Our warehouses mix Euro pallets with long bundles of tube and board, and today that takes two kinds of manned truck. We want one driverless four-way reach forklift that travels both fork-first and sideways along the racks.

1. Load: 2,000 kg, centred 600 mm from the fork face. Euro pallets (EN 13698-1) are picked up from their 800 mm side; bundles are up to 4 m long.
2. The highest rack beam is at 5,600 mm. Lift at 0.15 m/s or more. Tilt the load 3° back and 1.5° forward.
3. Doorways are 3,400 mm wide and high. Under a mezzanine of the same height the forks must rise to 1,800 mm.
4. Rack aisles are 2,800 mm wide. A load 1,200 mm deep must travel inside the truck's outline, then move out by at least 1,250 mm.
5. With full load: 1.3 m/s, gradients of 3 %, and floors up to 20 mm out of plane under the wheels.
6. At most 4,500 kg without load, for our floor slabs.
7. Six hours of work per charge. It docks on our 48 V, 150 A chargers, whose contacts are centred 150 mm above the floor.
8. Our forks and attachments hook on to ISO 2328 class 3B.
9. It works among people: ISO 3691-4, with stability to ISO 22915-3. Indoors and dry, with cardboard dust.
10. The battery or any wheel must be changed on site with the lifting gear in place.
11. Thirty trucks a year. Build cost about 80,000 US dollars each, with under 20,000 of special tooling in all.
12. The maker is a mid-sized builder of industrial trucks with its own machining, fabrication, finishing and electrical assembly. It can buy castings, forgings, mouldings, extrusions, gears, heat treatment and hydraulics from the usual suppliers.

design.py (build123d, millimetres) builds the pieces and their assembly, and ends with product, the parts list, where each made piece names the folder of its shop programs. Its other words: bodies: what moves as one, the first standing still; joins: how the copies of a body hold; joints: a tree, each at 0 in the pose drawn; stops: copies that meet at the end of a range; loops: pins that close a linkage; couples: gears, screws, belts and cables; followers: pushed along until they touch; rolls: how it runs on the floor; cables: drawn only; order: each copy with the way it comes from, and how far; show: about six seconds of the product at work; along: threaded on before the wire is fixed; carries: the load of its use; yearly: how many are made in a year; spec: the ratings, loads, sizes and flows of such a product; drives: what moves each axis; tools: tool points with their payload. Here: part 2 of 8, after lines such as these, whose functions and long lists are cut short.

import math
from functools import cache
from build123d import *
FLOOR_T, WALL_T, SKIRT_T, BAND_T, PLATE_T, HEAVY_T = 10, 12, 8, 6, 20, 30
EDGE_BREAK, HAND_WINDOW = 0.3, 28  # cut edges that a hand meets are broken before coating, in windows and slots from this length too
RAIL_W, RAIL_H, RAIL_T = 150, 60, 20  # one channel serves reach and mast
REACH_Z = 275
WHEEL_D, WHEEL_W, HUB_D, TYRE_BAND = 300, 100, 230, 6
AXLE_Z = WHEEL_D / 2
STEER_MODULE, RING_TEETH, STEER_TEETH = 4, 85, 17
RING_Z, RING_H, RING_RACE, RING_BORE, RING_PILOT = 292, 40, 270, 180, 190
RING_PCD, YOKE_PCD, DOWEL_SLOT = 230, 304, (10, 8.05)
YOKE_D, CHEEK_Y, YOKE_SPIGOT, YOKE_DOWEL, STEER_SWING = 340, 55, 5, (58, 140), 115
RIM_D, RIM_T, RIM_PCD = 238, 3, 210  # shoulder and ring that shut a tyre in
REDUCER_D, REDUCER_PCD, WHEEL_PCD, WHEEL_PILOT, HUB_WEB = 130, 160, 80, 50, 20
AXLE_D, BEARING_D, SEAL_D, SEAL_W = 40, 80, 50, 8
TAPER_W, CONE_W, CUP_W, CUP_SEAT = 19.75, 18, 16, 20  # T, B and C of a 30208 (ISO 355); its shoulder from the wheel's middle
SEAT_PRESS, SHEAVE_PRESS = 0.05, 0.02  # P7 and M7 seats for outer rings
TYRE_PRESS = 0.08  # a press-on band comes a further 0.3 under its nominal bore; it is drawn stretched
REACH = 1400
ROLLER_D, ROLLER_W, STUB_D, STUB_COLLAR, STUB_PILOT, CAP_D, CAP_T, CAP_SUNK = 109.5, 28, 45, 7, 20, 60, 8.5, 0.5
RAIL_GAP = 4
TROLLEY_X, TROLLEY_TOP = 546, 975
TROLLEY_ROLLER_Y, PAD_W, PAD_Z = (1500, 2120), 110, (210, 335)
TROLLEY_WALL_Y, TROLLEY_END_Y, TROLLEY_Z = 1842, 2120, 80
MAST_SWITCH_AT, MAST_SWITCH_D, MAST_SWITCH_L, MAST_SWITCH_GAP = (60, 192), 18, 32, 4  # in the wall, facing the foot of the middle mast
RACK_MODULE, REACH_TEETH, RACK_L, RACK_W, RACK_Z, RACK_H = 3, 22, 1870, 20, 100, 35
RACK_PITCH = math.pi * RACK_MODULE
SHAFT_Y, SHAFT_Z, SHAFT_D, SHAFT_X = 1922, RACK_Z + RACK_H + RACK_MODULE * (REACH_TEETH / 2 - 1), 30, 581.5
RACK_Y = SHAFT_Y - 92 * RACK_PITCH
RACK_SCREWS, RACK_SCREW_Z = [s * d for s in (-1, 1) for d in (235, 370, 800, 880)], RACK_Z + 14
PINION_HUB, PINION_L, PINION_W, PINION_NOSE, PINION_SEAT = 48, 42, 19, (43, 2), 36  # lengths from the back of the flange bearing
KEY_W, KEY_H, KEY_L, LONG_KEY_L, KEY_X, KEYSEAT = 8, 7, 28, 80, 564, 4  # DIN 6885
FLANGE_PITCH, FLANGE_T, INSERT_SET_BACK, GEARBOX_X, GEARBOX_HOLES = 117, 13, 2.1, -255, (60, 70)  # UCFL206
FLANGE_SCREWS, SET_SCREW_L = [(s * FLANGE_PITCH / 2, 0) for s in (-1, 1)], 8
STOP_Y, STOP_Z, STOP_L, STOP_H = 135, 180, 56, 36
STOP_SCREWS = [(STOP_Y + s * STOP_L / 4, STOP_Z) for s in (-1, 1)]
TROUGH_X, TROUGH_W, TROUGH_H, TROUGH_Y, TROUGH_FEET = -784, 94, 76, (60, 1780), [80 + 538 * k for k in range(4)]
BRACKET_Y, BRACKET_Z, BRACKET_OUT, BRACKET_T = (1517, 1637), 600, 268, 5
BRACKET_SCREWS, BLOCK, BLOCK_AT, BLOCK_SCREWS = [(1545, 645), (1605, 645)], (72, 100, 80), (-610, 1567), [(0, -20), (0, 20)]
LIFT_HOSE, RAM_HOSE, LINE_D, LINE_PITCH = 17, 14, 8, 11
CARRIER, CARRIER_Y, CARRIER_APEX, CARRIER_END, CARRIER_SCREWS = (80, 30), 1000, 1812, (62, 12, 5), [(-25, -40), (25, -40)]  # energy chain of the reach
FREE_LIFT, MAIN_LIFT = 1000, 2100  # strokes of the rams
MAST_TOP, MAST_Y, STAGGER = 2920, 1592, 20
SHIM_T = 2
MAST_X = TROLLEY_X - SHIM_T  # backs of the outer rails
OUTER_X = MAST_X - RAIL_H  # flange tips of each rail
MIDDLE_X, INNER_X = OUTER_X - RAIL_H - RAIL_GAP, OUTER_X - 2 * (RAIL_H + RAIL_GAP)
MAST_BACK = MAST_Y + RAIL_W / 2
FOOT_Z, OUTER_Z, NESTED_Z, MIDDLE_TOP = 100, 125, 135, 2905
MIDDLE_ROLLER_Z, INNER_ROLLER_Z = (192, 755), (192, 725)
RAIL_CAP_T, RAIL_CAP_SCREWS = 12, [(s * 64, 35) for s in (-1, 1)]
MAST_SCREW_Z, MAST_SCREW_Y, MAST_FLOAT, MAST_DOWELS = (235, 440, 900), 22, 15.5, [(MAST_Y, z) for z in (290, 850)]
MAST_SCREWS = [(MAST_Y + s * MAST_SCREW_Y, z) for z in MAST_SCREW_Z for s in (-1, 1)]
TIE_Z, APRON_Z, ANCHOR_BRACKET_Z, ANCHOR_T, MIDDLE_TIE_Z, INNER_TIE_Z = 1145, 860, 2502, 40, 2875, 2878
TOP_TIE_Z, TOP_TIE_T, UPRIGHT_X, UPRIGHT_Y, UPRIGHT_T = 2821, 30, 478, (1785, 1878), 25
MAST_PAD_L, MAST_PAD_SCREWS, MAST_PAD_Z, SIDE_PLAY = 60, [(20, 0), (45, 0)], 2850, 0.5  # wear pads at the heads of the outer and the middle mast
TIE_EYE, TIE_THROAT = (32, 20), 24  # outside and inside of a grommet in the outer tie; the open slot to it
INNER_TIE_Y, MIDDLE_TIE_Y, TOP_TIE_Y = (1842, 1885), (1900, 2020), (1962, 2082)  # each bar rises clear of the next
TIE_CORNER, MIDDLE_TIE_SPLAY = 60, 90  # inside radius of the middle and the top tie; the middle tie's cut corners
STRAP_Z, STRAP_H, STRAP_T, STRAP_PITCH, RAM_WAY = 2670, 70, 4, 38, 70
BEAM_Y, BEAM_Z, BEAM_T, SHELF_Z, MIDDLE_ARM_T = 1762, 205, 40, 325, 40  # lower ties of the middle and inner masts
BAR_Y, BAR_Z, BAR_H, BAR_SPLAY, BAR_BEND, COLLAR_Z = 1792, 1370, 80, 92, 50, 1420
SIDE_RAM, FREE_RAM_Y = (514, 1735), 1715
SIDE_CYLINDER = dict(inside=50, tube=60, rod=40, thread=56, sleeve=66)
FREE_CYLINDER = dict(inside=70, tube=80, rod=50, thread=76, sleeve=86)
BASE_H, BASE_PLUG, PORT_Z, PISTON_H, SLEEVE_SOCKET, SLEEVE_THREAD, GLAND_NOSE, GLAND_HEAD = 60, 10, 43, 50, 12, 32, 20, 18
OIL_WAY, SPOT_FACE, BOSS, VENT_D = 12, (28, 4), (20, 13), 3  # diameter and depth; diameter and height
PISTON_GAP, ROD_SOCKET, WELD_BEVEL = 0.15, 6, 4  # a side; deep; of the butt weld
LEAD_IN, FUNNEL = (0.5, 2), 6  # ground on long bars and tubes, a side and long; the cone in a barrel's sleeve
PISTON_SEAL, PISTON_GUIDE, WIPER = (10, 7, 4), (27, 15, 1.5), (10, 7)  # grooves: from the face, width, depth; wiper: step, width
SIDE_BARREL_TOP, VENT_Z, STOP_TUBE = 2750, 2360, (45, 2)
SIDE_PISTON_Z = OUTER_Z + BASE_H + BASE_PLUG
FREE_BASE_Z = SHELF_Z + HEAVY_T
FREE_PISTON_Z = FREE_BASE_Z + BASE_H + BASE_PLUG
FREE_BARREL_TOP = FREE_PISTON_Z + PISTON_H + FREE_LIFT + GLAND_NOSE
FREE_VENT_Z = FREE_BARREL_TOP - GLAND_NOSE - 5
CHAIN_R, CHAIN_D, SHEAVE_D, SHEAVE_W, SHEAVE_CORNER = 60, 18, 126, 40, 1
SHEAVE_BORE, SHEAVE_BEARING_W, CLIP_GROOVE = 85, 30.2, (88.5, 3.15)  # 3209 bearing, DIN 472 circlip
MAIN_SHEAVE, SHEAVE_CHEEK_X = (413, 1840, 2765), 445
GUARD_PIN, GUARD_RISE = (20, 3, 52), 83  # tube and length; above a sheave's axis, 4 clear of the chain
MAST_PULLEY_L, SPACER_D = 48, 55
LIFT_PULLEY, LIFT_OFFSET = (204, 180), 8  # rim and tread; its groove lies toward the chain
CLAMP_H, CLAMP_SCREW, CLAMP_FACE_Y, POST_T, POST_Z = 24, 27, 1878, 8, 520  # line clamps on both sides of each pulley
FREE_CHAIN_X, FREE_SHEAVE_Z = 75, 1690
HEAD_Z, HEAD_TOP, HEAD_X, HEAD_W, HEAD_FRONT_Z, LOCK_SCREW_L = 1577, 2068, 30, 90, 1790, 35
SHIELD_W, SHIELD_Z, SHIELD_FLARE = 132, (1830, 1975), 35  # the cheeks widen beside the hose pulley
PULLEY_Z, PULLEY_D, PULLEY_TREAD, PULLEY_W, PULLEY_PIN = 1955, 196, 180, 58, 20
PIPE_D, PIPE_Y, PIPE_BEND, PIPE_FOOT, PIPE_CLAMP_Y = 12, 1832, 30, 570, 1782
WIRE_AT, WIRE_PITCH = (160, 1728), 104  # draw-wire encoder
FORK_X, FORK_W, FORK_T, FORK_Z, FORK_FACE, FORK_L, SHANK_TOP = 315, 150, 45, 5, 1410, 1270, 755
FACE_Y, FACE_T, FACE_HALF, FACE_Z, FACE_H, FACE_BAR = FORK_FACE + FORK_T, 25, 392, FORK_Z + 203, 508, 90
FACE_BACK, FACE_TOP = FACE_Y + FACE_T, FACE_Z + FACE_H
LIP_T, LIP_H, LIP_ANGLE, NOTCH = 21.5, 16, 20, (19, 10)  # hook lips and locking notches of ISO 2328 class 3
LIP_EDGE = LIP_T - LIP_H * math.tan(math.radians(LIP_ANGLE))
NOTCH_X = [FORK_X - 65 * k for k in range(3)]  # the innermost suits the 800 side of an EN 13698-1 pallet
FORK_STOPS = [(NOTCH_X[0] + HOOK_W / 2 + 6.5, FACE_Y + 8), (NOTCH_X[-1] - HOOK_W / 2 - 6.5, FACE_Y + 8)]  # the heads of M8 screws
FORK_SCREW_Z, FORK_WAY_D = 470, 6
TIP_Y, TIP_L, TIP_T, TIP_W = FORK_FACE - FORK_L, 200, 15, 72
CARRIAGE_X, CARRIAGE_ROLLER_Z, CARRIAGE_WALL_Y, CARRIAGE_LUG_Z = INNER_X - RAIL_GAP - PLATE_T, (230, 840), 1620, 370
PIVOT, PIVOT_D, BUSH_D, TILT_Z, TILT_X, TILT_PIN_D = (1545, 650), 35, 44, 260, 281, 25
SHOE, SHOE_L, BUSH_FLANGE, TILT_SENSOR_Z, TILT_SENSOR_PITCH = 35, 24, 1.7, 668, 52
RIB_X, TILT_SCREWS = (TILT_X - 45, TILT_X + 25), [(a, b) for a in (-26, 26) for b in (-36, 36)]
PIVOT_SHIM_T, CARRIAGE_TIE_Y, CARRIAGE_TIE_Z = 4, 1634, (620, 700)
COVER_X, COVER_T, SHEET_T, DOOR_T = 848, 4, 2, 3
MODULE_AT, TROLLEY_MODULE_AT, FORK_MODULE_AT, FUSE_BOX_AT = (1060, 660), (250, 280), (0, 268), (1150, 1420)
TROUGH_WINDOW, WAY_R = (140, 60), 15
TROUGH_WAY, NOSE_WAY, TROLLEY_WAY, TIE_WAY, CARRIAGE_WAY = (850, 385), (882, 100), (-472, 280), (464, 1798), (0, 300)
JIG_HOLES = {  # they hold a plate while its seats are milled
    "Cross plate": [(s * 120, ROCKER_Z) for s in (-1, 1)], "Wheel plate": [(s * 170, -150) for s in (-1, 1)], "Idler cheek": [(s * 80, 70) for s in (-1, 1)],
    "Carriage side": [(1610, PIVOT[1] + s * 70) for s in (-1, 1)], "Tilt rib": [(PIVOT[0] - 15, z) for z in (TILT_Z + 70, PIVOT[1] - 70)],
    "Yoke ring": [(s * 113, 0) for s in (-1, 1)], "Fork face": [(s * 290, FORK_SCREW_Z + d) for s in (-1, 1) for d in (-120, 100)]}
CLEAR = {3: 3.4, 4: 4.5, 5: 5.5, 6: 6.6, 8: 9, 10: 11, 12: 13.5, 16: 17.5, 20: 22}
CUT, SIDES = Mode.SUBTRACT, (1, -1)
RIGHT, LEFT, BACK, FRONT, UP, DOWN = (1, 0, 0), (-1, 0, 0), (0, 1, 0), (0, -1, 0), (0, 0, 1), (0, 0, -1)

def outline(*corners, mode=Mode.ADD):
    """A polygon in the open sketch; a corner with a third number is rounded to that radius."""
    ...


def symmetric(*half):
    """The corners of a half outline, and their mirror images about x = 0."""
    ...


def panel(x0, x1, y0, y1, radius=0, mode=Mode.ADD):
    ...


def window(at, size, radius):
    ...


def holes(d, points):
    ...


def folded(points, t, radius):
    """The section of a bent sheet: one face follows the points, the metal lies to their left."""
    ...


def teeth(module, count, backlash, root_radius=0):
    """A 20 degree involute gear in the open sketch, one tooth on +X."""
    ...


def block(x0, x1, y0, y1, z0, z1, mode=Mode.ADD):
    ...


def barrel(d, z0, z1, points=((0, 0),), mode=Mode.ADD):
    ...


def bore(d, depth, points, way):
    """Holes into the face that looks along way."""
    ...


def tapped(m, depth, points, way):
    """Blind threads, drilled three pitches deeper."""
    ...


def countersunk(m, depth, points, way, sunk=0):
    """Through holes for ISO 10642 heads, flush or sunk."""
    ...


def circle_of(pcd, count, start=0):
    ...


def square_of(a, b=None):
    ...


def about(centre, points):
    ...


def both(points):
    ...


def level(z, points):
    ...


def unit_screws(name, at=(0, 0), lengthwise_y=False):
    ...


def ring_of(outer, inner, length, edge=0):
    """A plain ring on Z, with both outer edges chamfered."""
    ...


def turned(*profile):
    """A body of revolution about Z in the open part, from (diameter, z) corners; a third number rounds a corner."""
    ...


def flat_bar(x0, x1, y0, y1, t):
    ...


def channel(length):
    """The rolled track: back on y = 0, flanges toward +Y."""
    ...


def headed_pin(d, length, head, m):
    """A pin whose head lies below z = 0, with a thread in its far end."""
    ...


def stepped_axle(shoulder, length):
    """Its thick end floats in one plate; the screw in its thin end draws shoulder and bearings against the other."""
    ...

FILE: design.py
def make_yoke_ring():
    """Faced after welding; a spigot centres it in the slewing ring and a dowel sets the wheel's heading."""
    top = PLATE_T + YOKE_SPIGOT
    with BuildPart() as p:
        turned((0, 0), (YOKE_D, 0), (YOKE_D, PLATE_T), (RING_RACE, PLATE_T), (RING_RACE, top - 1), (RING_RACE - 2, top), (0, top))
        with BuildSketch():
            outline(*symmetric((92, -WHEEL_W / 2 - 14, 6), (92, CHEEK_Y - 1, 3), (15, CHEEK_Y - 1, 3), (15, 108, 12)))  # for the tyre and the motor cable
        extrude(amount=top, mode=CUT)
        barrel(CLEAR[12], 0, top, circle_of(YOKE_PCD, 8), CUT)
        barrel(CLEAR[8], 0, top, JIG_HOLES["Yoke ring"], CUT)
        barrel(8, 0, top, [YOKE_DOWEL], CUT)
    return p.part


def cheek(nose, bore_d, m, screws):
    """A yoke's leg about its axle."""
    top = RING_Z - PLATE_T - AXLE_Z
    with BuildPart() as p:
        with BuildSketch():
            outline(*symmetric((nose * 0.85, -nose, nose * 0.8), (148, top - 30), (148, top)))
            holes(bore_d + 0.1, [(0, 0)])
            holes(CLEAR[m], screws)
        extrude(amount=PLATE_T)
    return p.part


def make_drive_cheek():
    return cheek(100, REDUCER_D, 10, circle_of(REDUCER_PCD, 8, 22.5))


def make_idler_cheek():
    return cheek(55, AXLE_D, 8, JIG_HOLES["Idler cheek"])


def make_floating_cheek():
    return cheek(55, SEAL_D, 8, JIG_HOLES["Idler cheek"])


TYRE_SEAT = [(RIM_D - 2 * EDGE_BREAK, -WHEEL_W / 2 - RIM_T), (RIM_D, EDGE_BREAK - WHEEL_W / 2 - RIM_T), (RIM_D, -WHEEL_W / 2), (HUB_D + TYRE_PRESS, -WHEEL_W / 2),
             (HUB_D + TYRE_PRESS, WHEEL_W / 2 - 1.5), (HUB_D + TYRE_PRESS - 3, WHEEL_W / 2)]
RIM_SCREWS = circle_of(RIM_PCD, 6)


def make_rim_ring():
    with BuildPart() as p:
        add(ring_of(RIM_D, 190, RIM_T))
        countersunk(4, RIM_T, level(RIM_T, RIM_SCREWS), UP)
    return p.part


def make_drive_hub():
    """A dish over the reducer; Z runs from the web to the open side."""
    half = WHEEL_W / 2
    with BuildPart() as p:
        turned((WHEEL_PILOT + 0.1, -half - RIM_T), *TYRE_SEAT, (192, half), (190, half - 1),
               (190, HUB_WEB - half), (WHEEL_PILOT + 2.1, HUB_WEB - half), (WHEEL_PILOT + 0.1, HUB_WEB - half - 1))
        barrel(CLEAR[10], -half - RIM_T, HUB_WEB - half, circle_of(WHEEL_PCD, 8), CUT)
        tapped(4, 12, level(half, RIM_SCREWS), UP)
    return p.part


def make_idler_hub():
    """Seats for two 30208 cups and their seals."""
    half, d = WHEEL_W / 2, BEARING_D - SEAT_PRESS
    with BuildPart() as p:
        turned((BEARING_D + 2, -half - RIM_T), *TYRE_SEAT, (BEARING_D + 2, half), (d, half - 1),
               (d, CUP_SEAT), (70, CUP_SEAT), (70, -CUP_SEAT), (d, -CUP_SEAT), (d, 1 - half - RIM_T))
        tapped(4, 12, level(half, RIM_SCREWS), UP)
    return p.part


CONE_BACK = CUP_SEAT + TAPER_W


def make_idler_axle():
    return stepped_axle(CHEEK_Y + PLATE_T - CONE_BACK, 2 * (CHEEK_Y + PLATE_T) - 2)


def make_idler_sleeve():
    """Lies between the two cones. It is faced to suit its hub and bearings, for 0.03 to 0.08 of end play."""
    return ring_of(SEAL_D, AXLE_D + 0.2, 2 * (CONE_BACK - CONE_W))


def make_seal_sleeve():
    return ring_of(SEAL_D, AXLE_D + 0.2, CHEEK_Y - CONE_BACK, 1)


def keyway(shaft):
    """DIN 6885 hub keyway on +X, in the open sketch."""
    panel(0, shaft / 2 + 3.3, -KEY_W / 2, KEY_W / 2, mode=CUT)


def make_steering_pinion():
    with BuildPart() as p:
        with BuildSketch():
            teeth(STEER_MODULE, STEER_TEETH, 0.2, 2)
            holes(25, [(0, 0)])
            keyway(25)
        extrude(amount=RING_H - 4)
    return p.part


def make_pinion_washer():
    with BuildPart() as p:
        barrel(38, 0, 6)
        countersunk(8, 6, [(0, 0, 6)], UP)
    return p.part


# ================================================================ reach trolley
def trolley_side(screws):
    """The mast's screws float in their holes; two dowels fix it once it is shimmed plumb."""
    front, back, rail_top = TROLLEY_ROLLER_Y[0] - PAD_W / 2, TROLLEY_ROLLER_Y[1] + PAD_W / 2, REACH_Z + RAIL_W / 2 - 5
    mast_front, heel = MAST_Y - RAIL_W / 2, TROLLEY_Z + 50
    with BuildPart() as p:
        with BuildSketch():
            outline((front, heel), (mast_front, TROLLEY_Z), (SHAFT_Y + 60, TROLLEY_Z), (back, PAD_Z[0] - 20), (back, rail_top),
                    (TROLLEY_WALL_Y - 20, rail_top, 30), (MAST_BACK, 560, 60), (1625, TROLLEY_TOP), (mast_front, TROLLEY_TOP), (mast_front, rail_top + 60, 20), (front, rail_top))
            with Locations((SHAFT_Y, TROLLEY_Z)):  # the cross shaft comes in from below
                SlotCenterToCenter(2 * (SHAFT_Z - TROLLEY_Z), PINION_HUB + 6, rotation=90, mode=CUT)
            holes(12, about((SHAFT_Y, SHAFT_Z), FLANGE_SCREWS))
            holes(22, [(RACK_Y + RACK_SCREWS[-2], RACK_SCREW_Z)])  # way for a rack screw
            holes(MAST_FLOAT, MAST_SCREWS)
            holes(16, MAST_DOWELS)
            if screws:
                holes(8, screws)
        extrude(amount=PLATE_T)
    return p.part


def make_trolley_side_right():
    return trolley_side([])


def make_trolley_side_left():
    return trolley_side(BRACKET_SCREWS)


def make_mast_shim():
    """Slides in round a pair of screws; cut in thicknesses from 0.5 to 4, to suit."""
    with BuildPart() as p:
        with BuildSketch():
            panel(-55, 35, -22, 22, 3)
            with Locations((20, 0)):
                SlotCenterToCenter(2 * (20 + MAST_SCREW_Y), 14, mode=CUT)
        extrude(amount=SHIM_T)
    return p.part


def make_roller_pad():
    with BuildPart() as p:
        with BuildSketch():
            panel(-PAD_W / 2, PAD_W / 2, *PAD_Z, 10)
            holes(STUB_PILOT + 0.5, [(0, REACH_Z)])
        extrude(amount=PLATE_T)
    return p.part


def make_trolley_floor():
    """The base screws of both side cylinders pass it, so that a cylinder comes off with the mast in place."""
    with BuildPart() as p:
        with BuildSketch():
            panel(-TROLLEY_X, TROLLEY_X, MAST_BACK + 20, TROLLEY_WALL_Y)
            holes(30, both([SIDE_RAM]))
        extrude(amount=PLATE_T)
    return p.part


def make_trolley_wall():
    with BuildPart() as p:
        with BuildSketch():
            panel(-TROLLEY_X, TROLLEY_X, FOOT_Z, 330)
            holes(CLEAR[10], about((GEARBOX_X, SHAFT_Z), square_of(*GEARBOX_HOLES)))
            holes(5, unit_screws("Field module", TROLLEY_MODULE_AT))
            holes(50, both([TROLLEY_WAY]))
            holes(MAST_SWITCH_D, [MAST_SWITCH_AT])
        extrude(amount=PLATE_T)
    return p.part


def make_trolley_tie():
    return flat_bar(-TROLLEY_X, TROLLEY_X, 230, 330, PLATE_T)


def stub(collar, journal):
    """A weld-in axle: pilot below z = 0, then collar and journal."""
    top = collar + journal - 0.2
    with BuildPart() as p:
        turned((0, -12), (STUB_PILOT - 2, -12), (STUB_PILOT, -11), (STUB_PILOT, 0), (CAP_D, 0), (CAP_D, collar), (STUB_D, collar), (STUB_D, top - 1), (STUB_D - 2, top), (0, top))
        tapped(8, 18, [(0, 0, top)], UP)
    return p.part


def make_roller_stub():
    return stub(STUB_COLLAR, ROLLER_W)


def make_thrust_cap():
    """Holds the roller on its stub and takes the side thrust against the track's web."""
    with BuildPart() as p:
        turned((0, 0), (CAP_D, 0), (CAP_D, CAP_T - 1.5), (CAP_D - 3, CAP_T), (0, CAP_T))
        countersunk(8, CAP_T, [(0, 0, CAP_T)], UP, CAP_SUNK)
    return p.part


def make_sheave_cap():
    return make_thrust_cap()


def make_rack():
    """Along X, teeth toward +Y, a gap at the middle."""
    pitch_line, lean = RACK_H - RACK_MODULE, math.tan(math.radians(20))
    wide, narrow = RACK_PITCH / 4 + 0.1 + RACK_MODULE * lean, RACK_PITCH / 4 + 0.1 - 1.25 * RACK_MODULE * lean
    root, last = pitch_line - 1.25 * RACK_MODULE, int((RACK_L / 2 - wide) / RACK_PITCH)
    with BuildSketch() as gap:
        outline((wide, RACK_H), (narrow, root, 0.8), (-narrow, root, 0.8), (-wide, RACK_H))
    with BuildPart() as p:
        with BuildSketch():
            panel(-RACK_L / 2, RACK_L / 2, 0, RACK_H)
            with GridLocations(RACK_PITCH, 0, 2 * last + 1, 1):
                add(gap.sketch, mode=CUT)
        extrude(amount=RACK_W)
        countersunk(8, RACK_W, [(d, RACK_SCREW_Z - RACK_Z, RACK_W) for d in RACK_SCREWS], UP)
    return p.part


def make_reach_pinion():
    """The end screw draws its nose against the turning insert of the flange bearing."""
    nose, shoulder = PINION_NOSE
    with BuildPart() as p:
        with BuildSketch(Plane.XY.offset(PINION_L - PINION_W)):
            teeth(RACK_MODULE, REACH_TEETH, 0.15, 1.4)
        extrude(amount=PINION_W)
        barrel(PINION_HUB, shoulder, PINION_L - PINION_W)
        barrel(nose, -INSERT_SET_BACK, shoulder)
        barrel(40, PINION_SEAT, PINION_L, mode=CUT)
        barrel(SHAFT_D, -INSERT_SET_BACK, PINION_L, mode=CUT)
        block(0, SHAFT_D / 2 + 3.3, -KEY_W / 2, KEY_W / 2, -INSERT_SET_BACK, PINION_L, CUT)  # DIN 6885 keyway
    return p.part


def make_reach_shaft():
    """Bright bar, drawn to h9: that gives the play in pinions, bearings and gearbox."""
    with BuildPart() as p:
        barrel(SHAFT_D, -SHAFT_X, SHAFT_X)
        with BuildSketch(Plane.YZ.offset(SHAFT_D / 2 - KEYSEAT)):
            with Locations((0, KEY_X), (0, -KEY_X)):
                SlotOverall(KEY_L, KEY_W, rotation=90)
            with Locations((0, GEARBOX_X)):
                SlotOverall(LONG_KEY_L, KEY_W, rotation=90)
        extrude(amount=KEYSEAT, mode=CUT)
        for s in SIDES:
            tapped(8, 18, [(0, 0, s * SHAFT_X)], (0, 0, s))
    return p.part


def make_reach_stop():
    with BuildPart() as p:
        with BuildSketch():
            panel(STOP_Y - STOP_L / 2, STOP_Y + STOP_L / 2, STOP_Z - STOP_H / 2, STOP_Z + STOP_H / 2, 8)
        extrude(amount=PLATE_T)
        countersunk(10, PLATE_T, level(PLATE_T, STOP_SCREWS), UP)
    return p.part


def make_stop_lug():
    y = STOP_Y + STOP_L / 2 + REACH
    return flat_bar(y, y + STOP_L, STOP_Z - STOP_H / 2, STOP_Z + STOP_H / 2, PLATE_T)


def make_trough():
    half = TROUGH_W / 2
    with BuildPart() as p:
        with BuildSketch(Plane.XZ.offset(-TROUGH_Y[1])):
            folded([(-half, TROUGH_H), (-half, 0), (half, 0), (half, TROUGH_H)], SHEET_T, SHEET_T)
        extrude(amount=TROUGH_Y[1] - TROUGH_Y[0])
        barrel(CLEAR[5], 0, SHEET_T, about((0, CARRIER_Y), CARRIER_SCREWS), CUT)
        with BuildSketch(Plane.YZ.offset(-half)):
            panel(TROUGH_WAY[0] - TROUGH_WINDOW[0] / 2, TROUGH_WAY[0] + TROUGH_WINDOW[0] / 2, 14, TROUGH_H + 10, 8)
        extrude(amount=SHEET_T, mode=CUT)
    return p.part


def make_trough_end():
    with BuildPart() as p:
        with BuildSketch():
            outline(*symmetric((TROUGH_W / 2, 0, 2 * SHEET_T), (TROUGH_W / 2, TROUGH_H)))
        extrude(amount=SHEET_T)
    return p.part


def make_chain_bracket():
    """Carries the hose block, and the moving end of the energy chain over the trough."""
    x = -TROLLEY_X - PLATE_T
    with BuildPart() as p:
        with BuildSketch(Plane.XZ.offset(-BRACKET_Y[1])):
            folded([(x, BRACKET_Z + 65), (x, BRACKET_Z - BRACKET_T), (x - BRACKET_OUT, BRACKET_Z - BRACKET_T), (x - BRACKET_OUT, BRACKET_Z - 65)][::-1], BRACKET_T, BRACKET_T)
        extrude(amount=BRACKET_Y[1] - BRACKET_Y[0])
        bore(CLEAR[8], BRACKET_T, [(x, y, z) for y, z in BRACKET_SCREWS], RIGHT)
        barrel(CLEAR[6], BRACKET_Z - BRACKET_T, BRACKET_Z, about(BLOCK_AT, BLOCK_SCREWS), CUT)
        barrel(5, BRACKET_Z - BRACKET_T, BRACKET_Z, about((TROUGH_X, BRACKET_Y[1]), CARRIER_SCREWS), CUT)
    return p.part


# ================================================================ mast frames
def make_outer_rail():
    with BuildPart() as p:
        add(channel(MAST_TOP - OUTER_Z))
        bore(12, RAIL_T, [(y - MAST_Y, 0, z - OUTER_Z) for y, z in MAST_SCREWS], FRONT)
        bore(16, RAIL_T, [(y - MAST_Y, 0, z - OUTER_Z) for y, z in MAST_DOWELS], FRONT)
        tapped(8, 12, [(0, 0, STRAP_Z + s * STRAP_PITCH / 2 - OUTER_Z) for s in SIDES], FRONT)
    return p.part


def nested_rail(foot, top, rollers, offset):
    """A rail with pilot holes for two roller stubs, offset to lie in the middle of the next track; a cap closes its top, and its foot if that is raised."""
    length = top - RAIL_CAP_T - foot
    with BuildPart() as p:
        add(channel(length))
        bore(STUB_PILOT + 0.5, RAIL_T, [(offset, 0, z - foot) for z in rollers], FRONT)
        tapped(8, 22, level(length, RAIL_CAP_SCREWS), UP)
        if foot > NESTED_Z:
            tapped(8, 22, level(0, RAIL_CAP_SCREWS), DOWN)
    return p.part


def middle_rail(front):
    """Its front flange, toward +X or -X, carries a wear pad."""
    rail = nested_rail(NESTED_Z, MIDDLE_TOP, MIDDLE_ROLLER_Z, front * STAGGER)
    with BuildPart() as p:
        add(rail)
        tapped(6, 12, [(front * RAIL_W / 2, RAIL_H + RAIL_GAP - SIDE_PLAY - x, MAST_PAD_Z - NESTED_Z) for x, _ in MAST_PAD_SCREWS], (front, 0, 0))
    return p.part


def make_middle_rail_right():
    return middle_rail(-1)


def make_middle_rail_left():
    return middle_rail(1)


def make_inner_rail_right():
    return nested_rail(NESTED_Z + RAIL_CAP_T, MAST_TOP, INNER_ROLLER_Z, STAGGER)


def make_inner_rail_left():
    return nested_rail(NESTED_Z + RAIL_CAP_T, MAST_TOP, INNER_ROLLER_Z, -STAGGER)


def make_rail_cap():
    """Over-travel stop to ISO 3691-1: shuts a track 13 beyond its roller's highest place, and the carriage's 28 under its lowest."""
    with BuildPart() as p:
        with BuildSketch():
            panel(-RAIL_W / 2, RAIL_W / 2, 0, RAIL_H)
        extrude(amount=RAIL_CAP_T)
        countersunk(8, RAIL_CAP_T, level(RAIL_CAP_T, RAIL_CAP_SCREWS), UP)
    return p.part


def make_mast_pad():
    """Guides the back of the next rail at the head of a stage. Its bare end is faced to suit, for 0.5 of side play."""
    with BuildPart() as p:
        with BuildSketch():
            panel(0, MAST_PAD_L, -STAGGER / 2, STAGGER / 2)
        extrude(amount=STAGGER)
        countersunk(6, STAGGER, level(STAGGER, MAST_PAD_SCREWS), UP)
    return p.part


OUTER_PAD_AT = (OUTER_X - RAIL_GAP + SIDE_PLAY, MAST_BACK + STAGGER / 2)
WIRE_SCREWS = [(WIRE_AT[0] + s * WIRE_PITCH / 2, WIRE_AT[1]) for s in SIDES]


def make_mast_foot():
    front, t = MAST_Y - RAIL_W / 2, OUTER_Z - FOOT_Z
    with BuildPart() as p:
        with BuildSketch():
            outline(*symmetric((OUTER_X - 6, MAST_BACK + 8, 10), (OUTER_X - 6, front), (MAST_X, front), (MAST_X, 1806)))
            holes(6, WIRE_SCREWS)
        extrude(amount=t)
        countersunk(12, t, level(0, both([SIDE_RAM])), DOWN)
    return p.part


ARM_X = (SHEAVE_CHEEK_X + 1, SIDE_RAM[0] + RAM_WAY / 2 + 28)
RAM_ARM = [(ARM_X[0], MAST_BACK + STAGGER + 10, 5), (OUTER_X, MAST_BACK + STAGGER + 5, 3), (OUTER_X, MAST_BACK), (MAST_X, MAST_BACK), (ARM_X[1], MAST_BACK + 33)]


def make_outer_tie():
    """The barrels pass it with 5 all round, for their weld beads and the weldment's error. Made-up hoses go sideways into its two open eyes."""
    with BuildPart() as p:
        with BuildSketch():
            outline(*symmetric((ARM_X[0], TROLLEY_WALL_Y - PLATE_T, 6), *RAM_ARM, (ARM_X[1], 1789), (MAST_X, 1822), (504, 1822, 5), (504, TROLLEY_WALL_Y + 4)))
            holes(RAM_WAY, both([SIDE_RAM]))
            holes(6, [(SIDE_RAM[0], PIPE_CLAMP_Y)])
            holes(TIE_EYE[0], both([TIE_WAY]))
            panel(-TIE_WAY[0], TIE_WAY[0], TIE_WAY[1] - TIE_THROAT / 2, TIE_WAY[1] + TIE_THROAT / 2, mode=CUT)
        extrude(amount=PLATE_T)
    return p.part


def make_outer_apron():
    with BuildPart() as p:
        with BuildSketch():
            panel(-480, 480, APRON_Z, TIE_Z)
            for x in (-380, 0, 380):
                window((x, TIE_Z - 55), (22, 70), 8)
        extrude(amount=WALL_T)
    return p.part


MAIN_ANCHOR, INNER_ANCHOR = [(MAIN_SHEAVE[0], MAIN_SHEAVE[1] + s * CHAIN_R) for s in SIDES]
FREE_ANCHOR, CARRIAGE_ANCHOR = [(FREE_CHAIN_X, FREE_RAM_Y + s * CHAIN_R) for s in SIDES]


HOSE_X = MAIN_SHEAVE[0] - SHEAVE_BEARING_W / 2 - MAST_PULLEY_L + SHEAVE_W / 2 + 0.5
LIFT_HOSE_X, LIFT_HOSE_R = HOSE_X + LIFT_OFFSET, (LIFT_PULLEY[1] + LIFT_HOSE) / 2


def make_anchor_bracket():
    with BuildPart() as p:
        with BuildSketch():
            outline(*RAM_ARM, (ARM_X[1], 1858), (SIDE_RAM[0], 1935), (HOSE_X + 21, 1935, 8), (HOSE_X + 21, CLAMP_FACE_Y, 2.5), (330, CLAMP_FACE_Y, 5), (330, 1853, 10), (ARM_X[0], 1822, 15))
            holes(RAM_WAY, [SIDE_RAM])
            window((SIDE_RAM[0], SIDE_RAM[1] + 30), (BOSS[0] + 8, 2 * BOSS[1] + 8), 8)  # lets the barrel's boss pass
            holes(CLEAR[16], [MAIN_ANCHOR])
        extrude(amount=ANCHOR_T)
        tapped(5, 8, [(HOSE_X - CLAMP_SCREW, CLAMP_FACE_Y, ANCHOR_T / 2)], BACK)
    return p.part


def make_anchor_rib():
    """The upright that leads the chain's pull from the bracket into the top tie."""
    return flat_bar(*UPRIGHT_Y, ANCHOR_BRACKET_Z + ANCHOR_T, TOP_TIE_Z, UPRIGHT_T)

def make_top_tie():
    """Closes the outer mast at its head, with a bar wide enough that side thrust can't spread it; its arms wrap the rails and pass outside the rams. The welds under its two wear pads are ground flush."""
    x, (front, back), inside = SIDE_RAM[0] + RAM_WAY / 2, TOP_TIE_Y, UPRIGHT_X - 6
    with BuildPart() as p:
        with BuildSketch():
            outline(*symmetric((inside, front, TIE_CORNER), (inside, UPRIGHT_Y[0] - 3), (x, UPRIGHT_Y[0] - 3, 22), (x, SIDE_RAM[1] - RAM_WAY / 2, 22), (OUTER_X + 2, MAST_BACK + STAGGER), (OUTER_X + 2, MAST_BACK),
                               (MAST_X, MAST_BACK), (MAST_X, MAST_Y + 20), (MAST_X + 16, MAST_Y + 20), (x + 39, MAST_BACK + STAGGER), (x + 39, 1911), (448, back)))
        extrude(amount=TOP_TIE_T)
        tapped(6, 12, level(TOP_TIE_T, both(about(OUTER_PAD_AT, MAST_PAD_SCREWS))), UP)
    return p.part


def make_ram_strap():
    """Hooks round a side barrel and draws it against its rubber pad; the slots take up the weldment's error."""
    (x, y), radius = SIDE_RAM, SIDE_CYLINDER["tube"] / 2
    knee = x - radius * math.tan(math.radians(45 / 2))
    with BuildPart() as p:
        with BuildSketch():
            folded([(knee - 13, y + radius - 13), (knee, y + radius), (MAST_X, y + radius), (MAST_X, MAST_Y - 22)], STRAP_T, STRAP_T)
        extrude(amount=STRAP_H / 2, both=True)
        with BuildSketch(Plane.YZ.offset(MAST_X)):
            with Locations(*[(MAST_Y, s * STRAP_PITCH / 2) for s in SIDES]):
                SlotCenterToCenter(8, CLEAR[8])
        extrude(amount=STRAP_T, mode=CUT)
    return p.part


def make_middle_tie():
    """Its bar is wide, since the inner mast's side thrust bears on one rail at a time and bends the tie open."""
    y, (front, back) = MAST_BACK + STAGGER, MIDDLE_TIE_Y
    with BuildPart() as p:
        with BuildSketch():
            outline(*symmetric((SHEAVE_CHEEK_X - 2, front, TIE_CORNER), (SHEAVE_CHEEK_X - 2, y + 25), (MIDDLE_X, y), (MAST_X, y), (MAST_X, back - MIDDLE_TIE_SPLAY), (MAST_X - MIDDLE_TIE_SPLAY, back)))
            holes(CLEAR[16], both([SIDE_RAM]))
        extrude(amount=ANCHOR_T)
    return p.part


def make_sheave_cheek():
    y, z = MAIN_SHEAVE[1:]
    with BuildPart() as p:
        with BuildSketch():
            outline((MAST_BACK + STAGGER, z - 110), (y + 60, z - 55, 30), (y + 60, MIDDLE_TIE_Z), (MAST_BACK + STAGGER, MIDDLE_TIE_Z))
            holes(STUB_PILOT + 0.5, [(y, z)])
        extrude(amount=PLATE_T)
    return p.part


def make_guard_pin():
    """Stands over a sheave, so that a slack chain can't climb its flanges."""
    d, wall, length = GUARD_PIN
    return ring_of(d, d - 2 * wall, length)


SHEAVE_COLLAR = SHEAVE_CHEEK_X - MAIN_SHEAVE[0] - SHEAVE_BEARING_W / 2


def make_sheave_stub():
    return stub(SHEAVE_COLLAR, SHEAVE_BEARING_W + MAST_PULLEY_L)


def make_middle_arm():
    """Thick, since the raised mast twists it when it sways sideways."""
    return flat_bar(MAST_BACK + STAGGER, BEAM_Y, NESTED_Z, BEAM_Z, MIDDLE_ARM_T)


def make_middle_beam():
    return flat_bar(-MIDDLE_X - PLATE_T, MIDDLE_X + PLATE_T, NESTED_Z, BEAM_Z, BEAM_T)


def make_inner_arm():
    return flat_bar(MAST_BACK, BEAM_Y, BEAM_Z, SHELF_Z, PLATE_T)


def make_inner_beam():
    return flat_bar(-INNER_X - PLATE_T, INNER_X + PLATE_T, BEAM_Z, SHELF_Z, BEAM_T)


def make_inner_shelf():
    with BuildPart() as p:
        with BuildSketch():
            outline(*symmetric((46, FREE_RAM_Y - 45, 20), (46, BEAM_Y - 4, 15), (INNER_X, BEAM_Y - 4, 10), (INNER_X, 1698, 5), (405, 1698, 5), (405, 1745, 10), (438, 1745, 10), (438, 1806, 10)))
            holes(CLEAR[16], both([INNER_ANCHOR]))
        extrude(amount=HEAVY_T)
        countersunk(12, HEAVY_T, [(0, FREE_RAM_Y, 0)], DOWN)
    return p.part


def make_clamp_post():
    """Low enough to stay under its pulley at full lift; Y runs down from the clamp."""
    with BuildPart() as p:
        with BuildSketch():
            panel(-CLAMP_SCREW - 10, 19, -20, POST_Z - FREE_BASE_Z)
            holes(5, [(-CLAMP_SCREW, 0)])
        extrude(amount=POST_T)
    return p.part


BAR_X = INNER_X + PLATE_T / 2
BAR_LINE = symmetric((BAR_X, MAST_BACK), (BAR_X, BAR_Y + PLATE_T / 2 - BAR_SPLAY), (BAR_X - BAR_SPLAY, BAR_Y + PLATE_T / 2))


def make_inner_bar():
    """A bent flat bar; its corners are splayed to pass the mast pulleys."""
    with BuildPart() as p:
        with BuildLine() as path:
            FilletPolyline(*BAR_LINE, radius=BAR_BEND)
        with BuildSketch(Plane(origin=BAR_LINE[0], x_dir=RIGHT, z_dir=BACK)):
            Rectangle(PLATE_T, BAR_H)
        sweep(path=path.line)
        tapped(5, 10, [(-CLAMP_SCREW, BAR_Y + PLATE_T, 0)], BACK)
    return p.part


def make_ram_collar():
    """Steadies the free-lift barrel and anchors its chains."""
    with BuildPart() as p:
        with BuildSketch():
            outline(*symmetric((52, FREE_RAM_Y - 54, 45), (52, 1745, 10), (110, 1745, 10), (110, BAR_Y)))
            holes(FREE_CYLINDER["tube"] + 2, [(0, FREE_RAM_Y)])
            holes(CLEAR[16], both([FREE_ANCHOR]))
        extrude(amount=PLATE_T)
    return p.part


def make_inner_tie():
    """Lies behind the inner rails and within their width, clear of the other stages however far the load bends it forward."""
    (front, back), x = INNER_TIE_Y, INNER_X + RAIL_H - 6
    with BuildPart() as p:
        with BuildSketch():
            outline(*symmetric((INNER_X, front, 40), (INNER_X, MAST_BACK), (x, MAST_BACK), (x, back, 30)))
        extrude(amount=HEAVY_T)
    return p.part


# ================================================================ lift cylinders: single-acting, one design in two bores
def base_blank(inside, tube, **_):
    top = BASE_H + BASE_PLUG
    with BuildPart() as p:
        turned((0, 0), (tube - 2, 0), (tube, 1), (tube, BASE_H - WELD_BEVEL), (tube - 2 * WELD_BEVEL, BASE_H), (inside - 0.2, BASE_H), (inside - 0.2, top - 1), (inside - 2.2, top), (0, top))
        tapped(12, 20, [(0, 0, 0)], DOWN)
    return p.part


def cylinder_base(inside, tube, **_):
    blank = base_blank(inside, tube)
    with BuildPart() as p:
        add(blank)
        barrel(OIL_WAY, PORT_Z, BASE_H + BASE_PLUG, mode=CUT)
        bore(*SPOT_FACE, [(0, tube / 2, PORT_Z)], BACK)
        bore(16, 15, [(0, tube / 2 - SPOT_FACE[1], PORT_Z)], BACK)  # ISO 9974 port M16 x 1.5
        bore(14.5, tube / 2 + 7, [(0, tube / 2, PORT_Z)], BACK)
    return p.part


def cylinder_sleeve(inside, tube, thread, sleeve, **_):
    """Under its thread a 14 degree funnel closes the piston seal, and hands it on to the barrel's lead-in."""
    top, mouth, core = SLEEVE_SOCKET + SLEEVE_THREAD, SLEEVE_SOCKET + FUNNEL, thread - 2.16
    with BuildPart() as p:
        turned((tube + 0.2, 0), (sleeve, 0), (sleeve, top - 1), (sleeve - 2, top), (thread, top), (thread, mouth + 2), (core, mouth + 2), (core, mouth),
               (inside + 0.7, SLEEVE_SOCKET), (tube + 0.2, SLEEVE_SOCKET))
    return p.part


def cylinder_gland(inside, rod, thread, sleeve, **_):
    """Guides the rod and stops the piston; two pin holes take the spanner."""
    start, seat, top = GLAND_NOSE + FUNNEL + 4, GLAND_NOSE + SLEEVE_THREAD, GLAND_NOSE + SLEEVE_THREAD + GLAND_HEAD
    with BuildPart() as p:
        turned((rod + 0.1, 0), (inside - 2.7, 0), (inside - 0.7, 1), (inside - 0.7, start), (thread - 3, start), (thread, start + 1.5), (thread, seat - 5), (thread - 3, seat - 5), (thread - 3, seat),
               (sleeve, seat), (sleeve, top - 1), (sleeve - 2, top), (rod + WIPER[0], top), (rod + WIPER[0], top - WIPER[1]), (rod + 0.1, top - WIPER[1]))
        for s in SIDES:
            bore(5, 5, [(s * sleeve / 2, 0, seat + 6)], (s, 0, 0))
    return p.part


def cylinder_piston(inside, rod, **_):
    """It runs on its guide ring, and a socket centres it on the rod."""
    d, socket, floor = inside - 2 * PISTON_GAP, rod + 0.04, PISTON_H - ROD_SOCKET
    grooves = [c for z, width, depth in (PISTON_SEAL, PISTON_GUIDE) for c in ((d, z), (inside - 2 * depth, z), (inside - 2 * depth, z + width), (d, z + width))]
    with BuildPart() as p:
        turned((26, 0), (d - 2, 0), (d, 1), *grooves, (d, PISTON_H - 1), (d - 2, PISTON_H), (socket + 1, PISTON_H), (socket, PISTON_H - 0.5), (socket, floor), (CLEAR[16], floor), (CLEAR[16], 25), (26, 25))
    return p.part


def cylinder_barrel(length, vent, way, inside, tube, **_):
    """A 14 degree lead-in takes the seal in; the vent lies above the seal's travel, and its edge is honed over."""
    step, run = LEAD_IN
    with BuildPart() as p:
        turned((inside, 0), (tube, 0), (tube, length), (inside + 2 * step, length), (inside, length - run))
        bore(VENT_D, 8, [(way[0] * tube / 2, way[1] * tube / 2, vent)], way)
    return p.part


def cylinder_rod(length, rod, **_):
    with BuildPart() as p:
        barrel(rod, 0, length)
        tapped(16, 30, [(0, 0, 0)], DOWN)
        tapped(16, 30, [(0, 0, length)], UP)
    return p.part


def make_side_barrel():
    foot = OUTER_Z + BASE_H
    return cylinder_barrel(SIDE_BARREL_TOP - foot, VENT_Z - foot, BACK, **SIDE_CYLINDER)


def make_port_boss():
    """ISO 9974 port M12 x 1.5."""
    return ring_of(BOSS[0], 12, BOSS[1])


def make_side_base():
    return cylinder_base(**SIDE_CYLINDER)


def make_side_sleeve():
    return cylinder_sleeve(**SIDE_CYLINDER)


def make_side_gland():
    return cylinder_gland(**SIDE_CYLINDER)


def make_side_piston():
    return cylinder_piston(**SIDE_CYLINDER)


def make_side_rod():
    return cylinder_rod(MIDDLE_TIE_Z - SIDE_PISTON_Z - PISTON_H + ROD_SOCKET, **SIDE_CYLINDER)


def make_stop_tube():
    return ring_of(STOP_TUBE[0], STOP_TUBE[0] - 2 * STOP_TUBE[1], SIDE_BARREL_TOP - GLAND_NOSE - SIDE_PISTON_Z - PISTON_H - MAIN_LIFT)


def make_free_barrel():
    foot = FREE_BASE_Z + BASE_H
    return cylinder_barrel(FREE_BARREL_TOP - foot, FREE_VENT_Z - foot, RIGHT, **FREE_CYLINDER)


def make_free_base():
    return cylinder_base(**FREE_CYLINDER)


def make_free_sleeve():
    return cylinder_sleeve(**FREE_CYLINDER)


def make_free_gland():
    return cylinder_gland(**FREE_CYLINDER)


def make_free_piston():
    return cylinder_piston(**FREE_CYLINDER)


def make_free_rod():
    return cylinder_rod(HEAD_Z - FREE_PISTON_Z - PISTON_H + ROD_SOCKET, **FREE_CYLINDER)


PIPE_START = SIDE_RAM[1] + SIDE_CYLINDER["tube"] / 2 + BOSS[1] + 6


def make_leak_pipe():
    with BuildPart() as p:
        with BuildLine() as path:
            FilletPolyline((0, PIPE_START, VENT_Z), (0, PIPE_Y, VENT_Z), (0, PIPE_Y, PIPE_FOOT), radius=PIPE_BEND)
        with BuildSketch(Plane(origin=(0, PIPE_START, VENT_Z), z_dir=BACK)):
            Circle(PIPE_D / 2)
            Circle(PIPE_D / 2 - 1.5, mode=CUT)
        sweep(path=path.line)
    return p.part


# ================================================================ free-lift head and sheaves
def make_head_cheek():
    half, wide, (low, high) = HEAD_W / 2, SHIELD_W / 2, SHIELD_Z
    with BuildPart() as p:
        with BuildSketch():
            outline(*symmetric((half, HEAD_Z), (half, low - SHIELD_FLARE, 20), (wide, low, 20), (wide, high, 20), (half, high + SHIELD_FLARE, 20), (half, HEAD_TOP - FLOOR_T)))
            holes(STUB_D + 0.3, [(0, FREE_SHEAVE_Z)])
            holes(PULLEY_PIN, [(0, PULLEY_Z)])
        extrude(amount=WALL_T)
    return p.part


def head_plate(half, hole, t):
    with BuildPart() as p:
        with BuildSketch():
            panel(-half, half, -HEAD_W / 2, HEAD_W / 2)
            holes(hole, [(0, 0)])
        extrude(amount=t)
    return p.part


def make_head_foot():
    return head_plate(HEAD_X, CLEAR[16], HEAVY_T)


def make_head_guard():
    return head_plate(HEAD_X + WALL_T, 30, FLOOR_T)


def make_head_front():
    """Its screw locks the axle of the chain sheaves."""
    with BuildPart() as p:
        with BuildSketch():
            panel(-HEAD_X, HEAD_X, HEAD_Z + HEAVY_T, HEAD_FRONT_Z)
            holes(12, [(0, FREE_SHEAVE_Z)])
        extrude(amount=WALL_T)
    return p.part


def make_head_axle():
    half = FREE_CHAIN_X + SHEAVE_BEARING_W / 2 - 0.2
    with BuildPart() as p:
        turned((0, -half), (STUB_D - 2, -half), (STUB_D, 1 - half), (STUB_D, half - 1), (STUB_D - 2, half), (0, half))
        for s in SIDES:
            tapped(8, 18, [(0, 0, s * half)], (0, 0, s))
    return p.part


def make_head_spacer():
    return ring_of(SPACER_D, STUB_D + 0.2, FREE_CHAIN_X - SHEAVE_BEARING_W / 2 - HEAD_X - WALL_T)


def make_sheave():
    """For a BL634 leaf chain, with a hardened tread; the bearing lies between a shoulder and a circlip."""
    half, tread, seat = SHEAVE_W / 2, 2 * CHAIN_R - CHAIN_D, SHEAVE_BORE - SHEAVE_PRESS
    (groove, width), edge = CLIP_GROOVE, SHEAVE_BEARING_W / 2
    with BuildPart() as p:
        turned((78, -half), (SHEAVE_D - 2 * EDGE_BREAK, -half), (SHEAVE_D, EDGE_BREAK - half), (SHEAVE_D, 4 - half), (tread, 4 - half, SHEAVE_CORNER), (tread, half - 4, SHEAVE_CORNER),
               (SHEAVE_D, half - 4), (SHEAVE_D, half - EDGE_BREAK), (SHEAVE_D - 2 * EDGE_BREAK, half), (seat + 1, half), (seat, half - 0.5),
               (seat, edge + width), (groove, edge + width), (groove, edge), (seat, edge), (seat, -edge), (78, -edge))
    return p.part


LINE_OFFSETS = [k * LINE_PITCH for k in (-1, 0, 1)]


def grooves(d, tread, line, middles):
    """Corners of a rim with one groove for each line."""
    half = (line + 1) / 2
    return [corner for z in middles for corner in ((d, z - half), (tread, z - half), (tread, z + half), (d, z + half))]


def pulley(d, tread, width, hole):
    """For the two tilt hoses and the bus cable."""
    half = width / 2
    with BuildPart() as p:
        turned((hole, -half), (d, -half), *grooves(d, tread, LINE_D, LINE_OFFSETS), (d, half), (hole, half))
    return p.part


def make_hose_pulley():
    return pulley(PULLEY_D, PULLEY_TREAD, PULLEY_W, PULLEY_PIN + 0.3)


def make_mast_pulley():
    return pulley(SHEAVE_D + 2, 2 * CHAIN_R - LINE_D, SHEAVE_W, SPACER_D + 0.3)


def make_lift_pulley():
    """Bends the free-lift hose to R90 inside; the narrow rim lets the inner bar pass."""
    (d, tread), half, hole = LIFT_PULLEY, SHEAVE_W / 2, SPACER_D + 0.3
    rim = half - 2 * LIFT_OFFSET
    with BuildPart() as p:
        turned((hole, -half), (d, -half), *grooves(d, tread, LIFT_HOSE, [-LIFT_OFFSET]), (d, rim), (80, rim), (80, half), (hole, half))
    return p.part


def make_pulley_sleeve():
    shoulder = MAST_PULLEY_L - SHEAVE_W - 1
    with BuildPart() as p:
        turned((STUB_D + 0.2, 0), (SPACER_D, 0), (SPACER_D, 3), (65, 3), (65, shoulder), (SPACER_D, shoulder), (SPACER_D, MAST_PULLEY_L), (STUB_D + 0.2, MAST_PULLEY_L))
    return p.part


def make_pulley_pin():
    return headed_pin(PULLEY_PIN - 0.06, 2 * (HEAD_X + WALL_T) - 0.5, 30, 8)


# ================================================================ carriage, fork frame and forks
def make_carriage_side():
    with BuildPart() as p:
        with BuildSketch():
            outline((1525, 165), (1660, 165, 20), (1660, 890, 20), (1548, 890), (1520, 730), (1505, 675), (1505, 620), (1525, 560))
            holes(STUB_PILOT + 0.5, [(MAST_Y, z) for z in CARRIAGE_ROLLER_Z])
            holes(PIVOT_D + 0.1, [PIVOT])
            holes(CLEAR[8], JIG_HOLES["Carriage side"])
        extrude(amount=PLATE_T)
    return p.part


CARRIAGE_CLAMP_Z = CARRIAGE_LUG_Z + 30


def make_carriage_wall():
    with BuildPart() as p:
        with BuildSketch():
            panel(-CARRIAGE_X, CARRIAGE_X, 185, CARRIAGE_LUG_Z + 45)
            holes(44, both([(TILT_X, TILT_Z)]))
            window(CARRIAGE_WAY, (70, 60), 15)
            holes(CLEAR[10], both(about((TILT_X, TILT_Z), TILT_SCREWS)))
            holes(5, [(-CLAMP_SCREW, CARRIAGE_CLAMP_Z)])
        extrude(amount=PLATE_T)
    return p.part


def make_carriage_tie():
    """Holds the sides apart at the height of the tilt pivot."""
    return flat_bar(-CARRIAGE_X, CARRIAGE_X, *CARRIAGE_TIE_Z, WALL_T)


def make_chain_lug():
    """A horizontal rib with a fork for the free-lift barrel between the two chain anchors."""
    with BuildPart() as p:
        with BuildSketch():
            outline(*symmetric((CARRIAGE_X, CARRIAGE_WALL_Y), (CARRIAGE_X, 1660), (WIRE_AT[0] + 25, 1684, 10), (WIRE_AT[0] + 25, WIRE_AT[1] + 18, 10), (WIRE_AT[0] - 25, WIRE_AT[1] + 18, 10),
                               (WIRE_AT[0] - 25, 1684, 10), (56, 1684), (56, 1650, 10)))
            holes(CLEAR[16], both([CARRIAGE_ANCHOR]))
            holes(6, [WIRE_AT])
        extrude(amount=PLATE_T)
    return p.part


LIP_RUN = (FACE_T - LIP_EDGE) / math.tan(math.radians(LIP_ANGLE))


def face_blank():
    """Its front lies on z = FACE_T."""
    with BuildPart() as p:
        with BuildSketch():
            panel(-FACE_HALF, FACE_HALF, FACE_Z, FACE_TOP)
            panel(-RIB_X[0] + 10, RIB_X[0] - 10, FACE_Z + FACE_BAR, FACE_TOP - FACE_BAR, 12, CUT)
            for x, z in both([(x, FACE_TOP) for x in NOTCH_X]):
                window((x, z), (NOTCH[0], 2 * NOTCH[1]), 2)
            holes(CLEAR[8], JIG_HOLES["Fork face"])
        extrude(amount=FACE_T)
        tapped(4, 10, both([(TILT_SENSOR_PITCH / 2, TILT_SENSOR_Z, 0)]), DOWN)
        tapped(5, 10, level(0, unit_screws("Field module", FORK_MODULE_AT)), DOWN)
        tapped(8, 18, [(x, FACE_TOP, FACE_BACK - y) for x, y in both(FORK_STOPS)], BACK)
    return p.part


def make_fork_face():
    """ISO 2328 class 3 carriage face, with both hook lips and six locking notches."""
    blank = face_blank()
    with BuildPart() as p:
        add(blank)
        with BuildSketch(Plane.YZ):
            for edge, way in ((FACE_Z, 1), (FACE_TOP, -1)):
                outline((edge, 0), (edge + way * LIP_RUN, 0), (edge, FACE_T - LIP_EDGE))
        extrude(amount=FACE_HALF, both=True, mode=CUT)
    return p.part


def make_tilt_rib():
    y, (py, pz) = FACE_BACK, PIVOT
    with BuildPart() as p:
        with BuildSketch():
            outline((y, TILT_Z - 26), (y + 25, TILT_Z - 26), (y + 25, TILT_Z - 36), (py + 30, TILT_Z - 36, 20), (py + 30, TILT_Z + 60), (py + 42, pz + 42, 35), (y + 25, pz + 42), (y + 25, pz + 26), (y, pz + 26))
            holes(BUSH_D, [PIVOT])
            holes(CLEAR[8], JIG_HOLES["Tilt rib"])
            window((py, TILT_Z), (SHOE + 0.5, SHOE + 7), 1.5)
        extrude(amount=PLATE_T)
    return p.part


def make_pivot_bush():
    """Its flange takes the side thrust, and keeps it in the rib."""
    seat, hole = BUSH_D + 0.08, PIVOT_D + 0.1
    with BuildPart() as p:
        turned((hole, 1 - BUSH_FLANGE), (hole + 2, -BUSH_FLANGE), (54, -BUSH_FLANGE), (54, 0), (seat, 0), (seat, PLATE_T - 0.5), (seat - 1, PLATE_T), (hole + 2, PLATE_T), (hole, PLATE_T - 1))
    return p.part


def make_pivot_shim():
    """Fills the room between two weldments; cut in thicknesses from 1 to 8, to leave the fork frame 0.3 a side."""
    return ring_of(54, PIVOT_D + 0.5, PIVOT_SHIM_T)


def make_tilt_shoe():
    """Spreads the ram's push over the side of the rib's window."""
    with BuildPart() as p:
        with BuildSketch():
            Rectangle(SHOE, SHOE)
            holes(TILT_PIN_D, [(0, 0)])
        extrude(amount=SHOE_L)
    return p.part


def make_pivot_shaft():
    (step, run), length = LEAD_IN, 2 * (CARRIAGE_X + PLATE_T)
    with BuildPart() as p:
        turned((0, 0), (PIVOT_D - 2 * step, 0), (PIVOT_D, run), (PIVOT_D, length - run), (PIVOT_D - 2 * step, length), (0, length))
    return p.part


def make_tilt_pin():
    d, length = TILT_PIN_D - 0.06, RIB_X[1] + PLATE_T - RIB_X[0]
    with BuildPart() as p:
        turned((0, -6), (30, -6), (32, -5), (32, 0), (d, 0), (d, length - 1), (d - 2, length), (0, length))
    return p.part


TIP_Z, SHANK_Y = FORK_Z + FORK_T - TIP_T, FORK_FACE + FORK_T / 2
FORK_WAY = [(TIP_Y + 18, TIP_Z - 6), (TIP_Y + 18, TIP_Z + TIP_T / 2, 12), (SHANK_Y, FORK_Z + FORK_T / 2, 30), (SHANK_Y, FORK_SCREW_Z)]  # the tip sensor's lead
